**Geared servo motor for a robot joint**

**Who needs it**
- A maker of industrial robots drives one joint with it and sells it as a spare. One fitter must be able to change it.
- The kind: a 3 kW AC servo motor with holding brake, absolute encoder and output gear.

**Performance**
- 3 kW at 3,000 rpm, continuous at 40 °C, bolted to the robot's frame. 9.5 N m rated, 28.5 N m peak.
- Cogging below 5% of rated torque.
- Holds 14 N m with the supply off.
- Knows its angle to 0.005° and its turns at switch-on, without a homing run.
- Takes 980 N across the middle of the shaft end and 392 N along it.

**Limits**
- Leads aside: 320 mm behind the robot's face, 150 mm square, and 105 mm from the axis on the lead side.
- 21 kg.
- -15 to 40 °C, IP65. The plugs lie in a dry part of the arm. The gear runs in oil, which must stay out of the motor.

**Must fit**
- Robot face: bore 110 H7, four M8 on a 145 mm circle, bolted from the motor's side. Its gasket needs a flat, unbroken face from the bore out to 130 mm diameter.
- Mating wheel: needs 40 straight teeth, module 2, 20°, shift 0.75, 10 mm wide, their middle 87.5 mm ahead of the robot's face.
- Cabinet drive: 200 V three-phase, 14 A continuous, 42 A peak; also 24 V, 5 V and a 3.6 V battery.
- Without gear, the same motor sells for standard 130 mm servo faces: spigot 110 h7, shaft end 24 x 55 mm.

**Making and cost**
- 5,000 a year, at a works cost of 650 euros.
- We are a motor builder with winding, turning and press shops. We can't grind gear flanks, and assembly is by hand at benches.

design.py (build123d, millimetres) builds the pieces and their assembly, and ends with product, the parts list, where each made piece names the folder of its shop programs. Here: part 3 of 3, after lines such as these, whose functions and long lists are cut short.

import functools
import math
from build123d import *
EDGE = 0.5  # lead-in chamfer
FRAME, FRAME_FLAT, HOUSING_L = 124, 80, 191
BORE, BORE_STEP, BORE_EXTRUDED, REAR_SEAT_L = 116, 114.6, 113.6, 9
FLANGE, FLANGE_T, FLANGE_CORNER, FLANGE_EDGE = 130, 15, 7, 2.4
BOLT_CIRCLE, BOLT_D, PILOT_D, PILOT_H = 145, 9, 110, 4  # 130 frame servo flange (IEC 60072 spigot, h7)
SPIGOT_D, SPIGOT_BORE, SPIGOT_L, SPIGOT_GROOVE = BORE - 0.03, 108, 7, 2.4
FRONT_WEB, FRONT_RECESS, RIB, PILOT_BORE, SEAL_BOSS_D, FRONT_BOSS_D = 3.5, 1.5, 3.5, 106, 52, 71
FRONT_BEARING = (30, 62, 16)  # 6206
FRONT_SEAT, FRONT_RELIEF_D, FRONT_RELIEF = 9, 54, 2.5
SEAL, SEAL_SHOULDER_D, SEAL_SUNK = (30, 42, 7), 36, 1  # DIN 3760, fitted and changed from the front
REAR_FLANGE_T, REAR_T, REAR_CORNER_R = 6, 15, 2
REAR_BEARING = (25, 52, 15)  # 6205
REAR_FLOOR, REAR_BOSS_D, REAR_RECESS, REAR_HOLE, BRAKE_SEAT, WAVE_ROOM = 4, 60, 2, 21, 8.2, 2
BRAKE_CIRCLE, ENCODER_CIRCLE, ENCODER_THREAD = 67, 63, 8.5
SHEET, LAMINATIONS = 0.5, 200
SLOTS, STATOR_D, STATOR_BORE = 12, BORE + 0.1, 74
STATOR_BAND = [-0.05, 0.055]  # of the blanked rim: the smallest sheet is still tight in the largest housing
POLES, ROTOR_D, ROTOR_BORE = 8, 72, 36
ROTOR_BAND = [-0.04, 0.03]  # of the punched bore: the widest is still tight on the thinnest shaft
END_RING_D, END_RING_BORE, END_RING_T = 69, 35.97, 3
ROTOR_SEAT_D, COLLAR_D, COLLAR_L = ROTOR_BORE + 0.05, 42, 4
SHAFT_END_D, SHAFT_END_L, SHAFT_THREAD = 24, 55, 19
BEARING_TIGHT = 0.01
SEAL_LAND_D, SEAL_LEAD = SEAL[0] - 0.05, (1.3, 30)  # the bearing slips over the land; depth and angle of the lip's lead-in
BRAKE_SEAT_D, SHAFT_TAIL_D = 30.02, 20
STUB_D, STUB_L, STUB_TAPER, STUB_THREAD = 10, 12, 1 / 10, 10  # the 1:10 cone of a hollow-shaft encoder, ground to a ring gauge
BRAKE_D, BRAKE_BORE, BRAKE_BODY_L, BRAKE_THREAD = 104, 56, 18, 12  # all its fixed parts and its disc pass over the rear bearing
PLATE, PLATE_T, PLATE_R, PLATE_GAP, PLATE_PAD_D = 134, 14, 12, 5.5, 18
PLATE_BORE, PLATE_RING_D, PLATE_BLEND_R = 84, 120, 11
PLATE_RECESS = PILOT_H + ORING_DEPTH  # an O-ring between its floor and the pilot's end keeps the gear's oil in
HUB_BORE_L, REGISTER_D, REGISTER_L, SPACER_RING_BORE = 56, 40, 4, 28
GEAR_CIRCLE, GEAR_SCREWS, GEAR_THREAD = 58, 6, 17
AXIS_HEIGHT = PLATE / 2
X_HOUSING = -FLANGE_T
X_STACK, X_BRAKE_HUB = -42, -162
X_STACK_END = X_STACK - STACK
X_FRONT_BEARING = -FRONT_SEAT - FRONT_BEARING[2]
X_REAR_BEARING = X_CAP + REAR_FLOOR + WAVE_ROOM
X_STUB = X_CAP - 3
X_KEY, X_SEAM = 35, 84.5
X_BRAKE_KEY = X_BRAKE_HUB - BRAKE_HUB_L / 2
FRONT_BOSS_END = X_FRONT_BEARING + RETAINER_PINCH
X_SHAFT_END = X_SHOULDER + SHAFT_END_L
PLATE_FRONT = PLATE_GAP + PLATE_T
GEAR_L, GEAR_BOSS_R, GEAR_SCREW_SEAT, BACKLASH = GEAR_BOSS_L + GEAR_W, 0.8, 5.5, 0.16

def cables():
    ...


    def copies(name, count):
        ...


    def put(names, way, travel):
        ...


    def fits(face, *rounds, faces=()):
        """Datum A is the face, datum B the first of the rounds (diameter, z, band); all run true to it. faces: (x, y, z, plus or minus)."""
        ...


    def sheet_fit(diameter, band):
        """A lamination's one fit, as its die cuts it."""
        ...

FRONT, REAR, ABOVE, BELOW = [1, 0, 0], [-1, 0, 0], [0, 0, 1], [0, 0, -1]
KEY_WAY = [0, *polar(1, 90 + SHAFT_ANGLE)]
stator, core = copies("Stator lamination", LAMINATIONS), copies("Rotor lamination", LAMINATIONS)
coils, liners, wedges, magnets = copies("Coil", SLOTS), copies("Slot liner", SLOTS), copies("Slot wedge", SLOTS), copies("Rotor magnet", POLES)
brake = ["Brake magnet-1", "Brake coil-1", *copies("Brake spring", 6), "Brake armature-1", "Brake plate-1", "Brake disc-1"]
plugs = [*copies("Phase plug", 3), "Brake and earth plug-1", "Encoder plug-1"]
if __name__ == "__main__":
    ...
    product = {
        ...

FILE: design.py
        "joins": [
            *[[a, b, "glue"] for stack in (stator, core) for a, b in zip(stack, stack[1:])],  # bonding varnish, baked under pressure
            # The housing is shrunk on over heat-curing epoxy, which sets at 150 C and fills seat and shoulder: it is tight up to that heat.
            *[[sheet, "Housing-1", "press"] for sheet in stator], [stator[0], "Housing-1", "glue"],
            *[[sheet, "Shaft-1", "press"] for sheet in core],  # pressed on at 150 C
            *[[end, "Shaft-1", "press"] for end in copies("Rotor end ring", 2)],  # shrunk on
            *[[block, core[LAMINATIONS // 2], "glue"] for block in magnets],  # bonded to every sheet along its pocket
            # impregnating varnish bonds stack, insulators, liners, wedges, coils and board wherever they touch; one pair of each is listed
            ["End insulator-1", stator[-1], "glue"], ["End insulator-2", stator[0], "glue"],
            *[[sheet, other, "glue"] for others in (coils, wedges) for sheet, other in zip(liners, others)],
            ["Connection board-1", "End insulator-2", "glue"],
            *[[wound, "End insulator-2", "glue"] for wound in coils],
            *[[wound, "Connection board-1", "solder"] for wound in coils],
            ["Winding thermistor-1", "Coil-5", "glue"],
            ["Front bearing inner ring-1", "Shaft-1", "press"], ["Rear bearing inner ring-1", "Shaft-1", "press"],
            ["Brake hub-1", "Shaft-1", "press"],
            ["Shaft seal-1", "Front shield-1", "press"],
            ["Encoder lead plug-1", "Encoder-1", "press"],
            ["Nameplate-1", "Housing-1", "glue"], ["Warning label-1", "Housing-1", "glue"], ["Cap label-1", "Encoder cap-1", "glue"],
            ["Harness sleeve-1", "Power cable bush-1", "press"], ["Cable tie-1", "Harness sleeve-1", "tie"],  # stretched over the neck
            ["Power cable bush-1", "Terminal box-1", "snap"], ["Encoder cable bush-1", "Outlet cover-1", "snap"],  # barbs behind the wall
            ["Encoder cable tie-1", "Encoder cable bush-1", "tie"], ["Cord clamp-1", "Power cable bush-1", "clamp"],  # on the tails
            ["Sleeve end tie-1", "Harness sleeve-1", "tie"],
        ],
        "joints": [{"name": "shaft", "type": "hinge", "on": "frame", "moves": "rotor", "at": [0, 0, AXIS_HEIGHT], "axis": [1, 0, 0]}],
        "drives": [{"joint": "shaft", "by": ["Coil-1", "Rotor magnet-1"], "rated": 9.5, "peak": 28.5, "speed": 18000, "brake": True}],
        # Supply, all from the drive in the robot's cabinet, which is left out; its stop button removes torque and drops the brake.
        # The motor has no fuse: the drive's breaker and current limit protect it, and the thermistor trips the drive.
        # 200 V, three phases, 12 A rated, 37 A peak: winding, by two 2 mm2 wires a phase (red, white, black) to the three phase plugs.
        # Earth: housing, by the green 4 mm2 wire from its own screw to the six-way plug; seats of lug, shields, cap and screws are left unpainted.
        # 24 V 1.2 A from the brake relay: brake coil, by the yellow pair to the six-way plug.
        # 2.5 V 1 mA from the drive's temperature input: winding thermistor, by the blue pair to the six-way plug.
        # 5 V 0.2 A, the 3.6 V back-up battery and the RS-485 pair: encoder, by its lead plug and the screened cable to the encoder plug.
        "cables": cables(),
        # leads are soldered on before the stator goes in, and threaded through their bushes before tie and clamp are closed
        # the rotor is magnetised and balanced before its bearings go on
        "order": [
            {"group": "stator", "steps": [
                *[put(sheet, FRONT, 5) for sheet in stator],
                put(liners, FRONT, 110), put("End insulator-1", FRONT, 20), put("End insulator-2", REAR, 20),
                {"put": coils, "in_place": "wound"}, put(wedges, FRONT, 115),
                put("Winding thermistor-1", REAR, 10), put("Connection board-1", REAR, 10)]},
            {"group": "rotor core", "steps": [*[put(sheet, FRONT, 5) for sheet in core], put(magnets, REAR, 110)]},
            {"group": "front shield", "steps": [{"put": ["Front shield-1"]}, put("Shield O-ring-1", REAR, 15)]},
            {"group": "rotor", "steps": [
                {"put": ["Shaft-1"]}, put("Rotor end ring-1", REAR, 200), put("@rotor core", REAR, 200), put("Rotor end ring-2", REAR, 100),
                put("Rotor circlip-1", REAR, 100), put("Brake key-1", KEY_WAY, 20), put("Brake hub-1", REAR, 80), put("Circlip-2", REAR, 60),
                put(["Rear bearing inner ring-1", "Rear bearing outer ring-1"], REAR, 45),
                put("Bearing retainer-1", FRONT, 100), put(["Front bearing inner ring-1", "Front bearing outer ring-1"], FRONT, 100),
                put("Circlip-1", FRONT, 80),
                put("@front shield", FRONT, 100), put(copies("Retainer sealing washer", 4), FRONT, 15),
                put(copies("Retainer screw, thread lock", 4), FRONT, 40), put("Shaft seal-1", FRONT, 70)]},
            {"group": "rear shield", "steps": [
                {"put": ["Rear shield-1"]}, put("Wave washer-1", FRONT, 30), put("Shield O-ring-2", FRONT, 15),
                put(brake, FRONT, 20), put(copies("Brake screw, thread lock", 3), REAR, 40)]},
            {"group": "outlet", "steps": [{"put": ["Outlet cover-1"]}, put("Encoder cable bush-1", ABOVE, 15),
                                          {"put": ["Encoder cable tie-1"], "in_place": "tied"}]},
            {"group": "cap", "steps": [
                {"put": ["Encoder cap-1"]}, put("Outlet gasket-1", ABOVE, 25), put("@outlet", ABOVE, 25),
                put(copies("Cover sealing washer", 2), ABOVE, 15), put(copies("Outlet screw, thread lock", 2), ABOVE, 20)]},
            {"group": "box", "steps": [{"put": ["Terminal box-1"]}, put("Power cable bush-1", ABOVE, 20), put("Cord clamp-1", BELOW, 15)]},
            {"group": "plate", "steps": [{"put": ["Adapter plate-1"]}, put("Plate O-ring-1", REAR, 15)]},
            {"put": ["Housing-1"]},
            put("@stator", FRONT, 150),
            put("@rotor", FRONT, 230), put(copies("Front shield screw, thread lock", 4), FRONT, 30),
            put("@rear shield", REAR, 75), put(copies("Rear shield washer", 4), REAR, 20), put(copies("Rear shield screw, thread lock", 4), REAR, 25),
            put(["Encoder-1", "Encoder hub-1"], REAR, 20), put("Encoder hub screw, thread lock-1", REAR, 25),
            put(copies("Encoder screw, thread lock", 3), REAR, 35), put("Encoder lead plug-1", REAR, 10),  # then the phase offset is stored
            put("Cap O-ring-1", REAR, 45), put("@cap", REAR, 45), put(copies("Cap screw, thread lock", 4), REAR, 60),
            put("Earth lug-1", ABOVE, 10), put("Earth lock washer-1", ABOVE, 10), put("Earth screw-1", ABOVE, 15),
            put("Box gasket-1", ABOVE, 10), put("@box", ABOVE, 20),
            put(copies("Cover sealing washer", 6)[2:], ABOVE, 20), put(copies("Box screw, thread lock", 4), ABOVE, 45),
            {"put": ["Harness sleeve-1"], "in_place": "threaded"}, {"put": ["Cable tie-1", "Sleeve end tie-1"], "in_place": "tied"},
            *[put(plug, ABOVE, 40) for plug in reversed(plugs)],
            put("Nameplate-1", ABOVE, 10), put("Warning label-1", ABOVE, 10), put("Cap label-1", [0, -1, 0], 30),
            put("@plate", FRONT, 70), put(copies("Plate screw, thread lock", 4), FRONT, 30),
            put("Output key-1", KEY_WAY, 20), put("Output hub-1", FRONT, 65), put("End washer-1", FRONT, 30),
            put("End screw, thread lock-1", FRONT, 45), put("Hub set screw, thread lock-1", KEY_WAY, 30),
            put("Gear spacer-1", FRONT, 15), put("Output gear-1", FRONT, 15), put(copies("Gear screw, thread lock", GEAR_SCREWS), FRONT, 45),
        ],
        "show": [{"move": {"shaft": 90}, "seconds": 1}, {"move": {"shaft": -90}, "seconds": 1.2}, {"move": {"shaft": 990}, "seconds": 2.6},
                 {"move": {"shaft": 720}, "seconds": 1.2}],
        "stands": False,
        "mounted": ["Adapter plate-1"],
        "part_of": "industrial robot",
        "carries": [{"on": ["Output gear-1"], "newtons": 730}],
        "spec": {
            "grams": 19000,
            "volts": 200, "watts": 3000, "rpm": 3000, "celsius": [-15, 40],  # 3 kW needs the machine's frame to take heat from the flange
            "ip": 65,  # of the motor; its plugs are open
            "mates": [["Adapter plate-1", f"PCD {BOLT_CIRCLE}"]],  # and its spigot, in the machine's 110 H7 bore
            "loads": [
                {"on": "Shaft-1", "newtons": 980, "way": [0, 0, -1], "at": [X_KEY, 0, AXIS_HEIGHT]},
                {"on": "Shaft-1", "newtons": 392, "way": REAR, "at": [X_SHAFT_END, 0, AXIS_HEIGHT]},
                {"joint": "shaft", "newton_metres": 28.5}],
        },
        "tolerances": {
            "Housing": fits([0, FRAME / 2 - 2, 0], (BORE, X_STACK - X_HOUSING, "H7"), (BORE, REAR_SEAT_L / 2 - HOUSING_L, "H7"),
                            faces=[(0, FRAME / 2 - 2, -HOUSING_L, 0.1)]),
            "Front shield": fits([FLANGE / 2 - 2, 0, 0], (PILOT_D, PILOT_H / 2, "h7"), (FRONT_BEARING[1], -FLANGE_T, "H6"),
                                 (SPIGOT_D, -FLANGE_T - 1, "h7"), (SEAL[1], 0, "H8"),
                                 faces=[(FRAME / 2 - 2, 0, -FLANGE_T, 0.05), (FRONT_BEARING[1] / 2 - 2, 0, -FRONT_SEAT, 0.05),
                                        (FRONT_BOSS_D / 2 - 2, 0, FRONT_BOSS_END, 0.03), (PILOT_D / 2 - 1, 0, PILOT_H, 0.05)]),
            "Rear shield": fits([FRAME / 2 - 2, 0, 0], (SPIGOT_D, 1, "h7"), (REAR_BEARING[1], 0, "H6"),
                                (BRAKE_BORE - 0.04, BRAKE_SEAT + EDGE, "h7"), faces=[(ENCODER_CIRCLE / 2, 0, -REAR_T, 0.05)]),
            "Adapter plate": fits([PLATE_RING_D / 2 - 2, 0, 0], (PILOT_D, PLATE_FRONT + PILOT_H / 2, "h7"), (PILOT_D + 0.04, PILOT_H / 2, "H7"),
                                  faces=[(PLATE / 2 - 2, 0, PLATE_FRONT, 0.1), (PILOT_D / 2 - 1, 0, PLATE_RECESS, 0.05)]),
            "Output gear": fits([REGISTER_D / 2 + 2, 0, 0], (REGISTER_D, GEAR_L / 2, "H7")),
            "Shaft": fits([ROTOR_BORE / 2 - 1.5, 0, X_FRONT_BEARING], (FRONT_BEARING[0] + BEARING_TIGHT, -FLANGE_T, "js5"),
                          (REAR_BEARING[0] + BEARING_TIGHT, X_REAR_BEARING + 5, "js5"),
                          (ROTOR_SEAT_D, X_STACK_END, "js6"), (BRAKE_SEAT_D, X_BRAKE_KEY, "js6"), (SHAFT_END_D, X_KEY, "h6"),
                          (SEAL_LAND_D, 0, "h8"),
                          faces=[(REAR_BEARING[0] / 2 + 1, 0, X_REAR_BEARING + REAR_BEARING[2], 0.1), (STUB_D / 2 + 2, 0, X_STUB, 0.1)]),
            "Rotor end ring": fits([END_RING_D / 2 - 2, 0, 0], (END_RING_BORE, END_RING_T / 2, "H7")),
            "Stator lamination": sheet_fit(STATOR_D, STATOR_BAND),
            "Rotor lamination": sheet_fit(ROTOR_BORE, ROTOR_BAND),
        },
    }
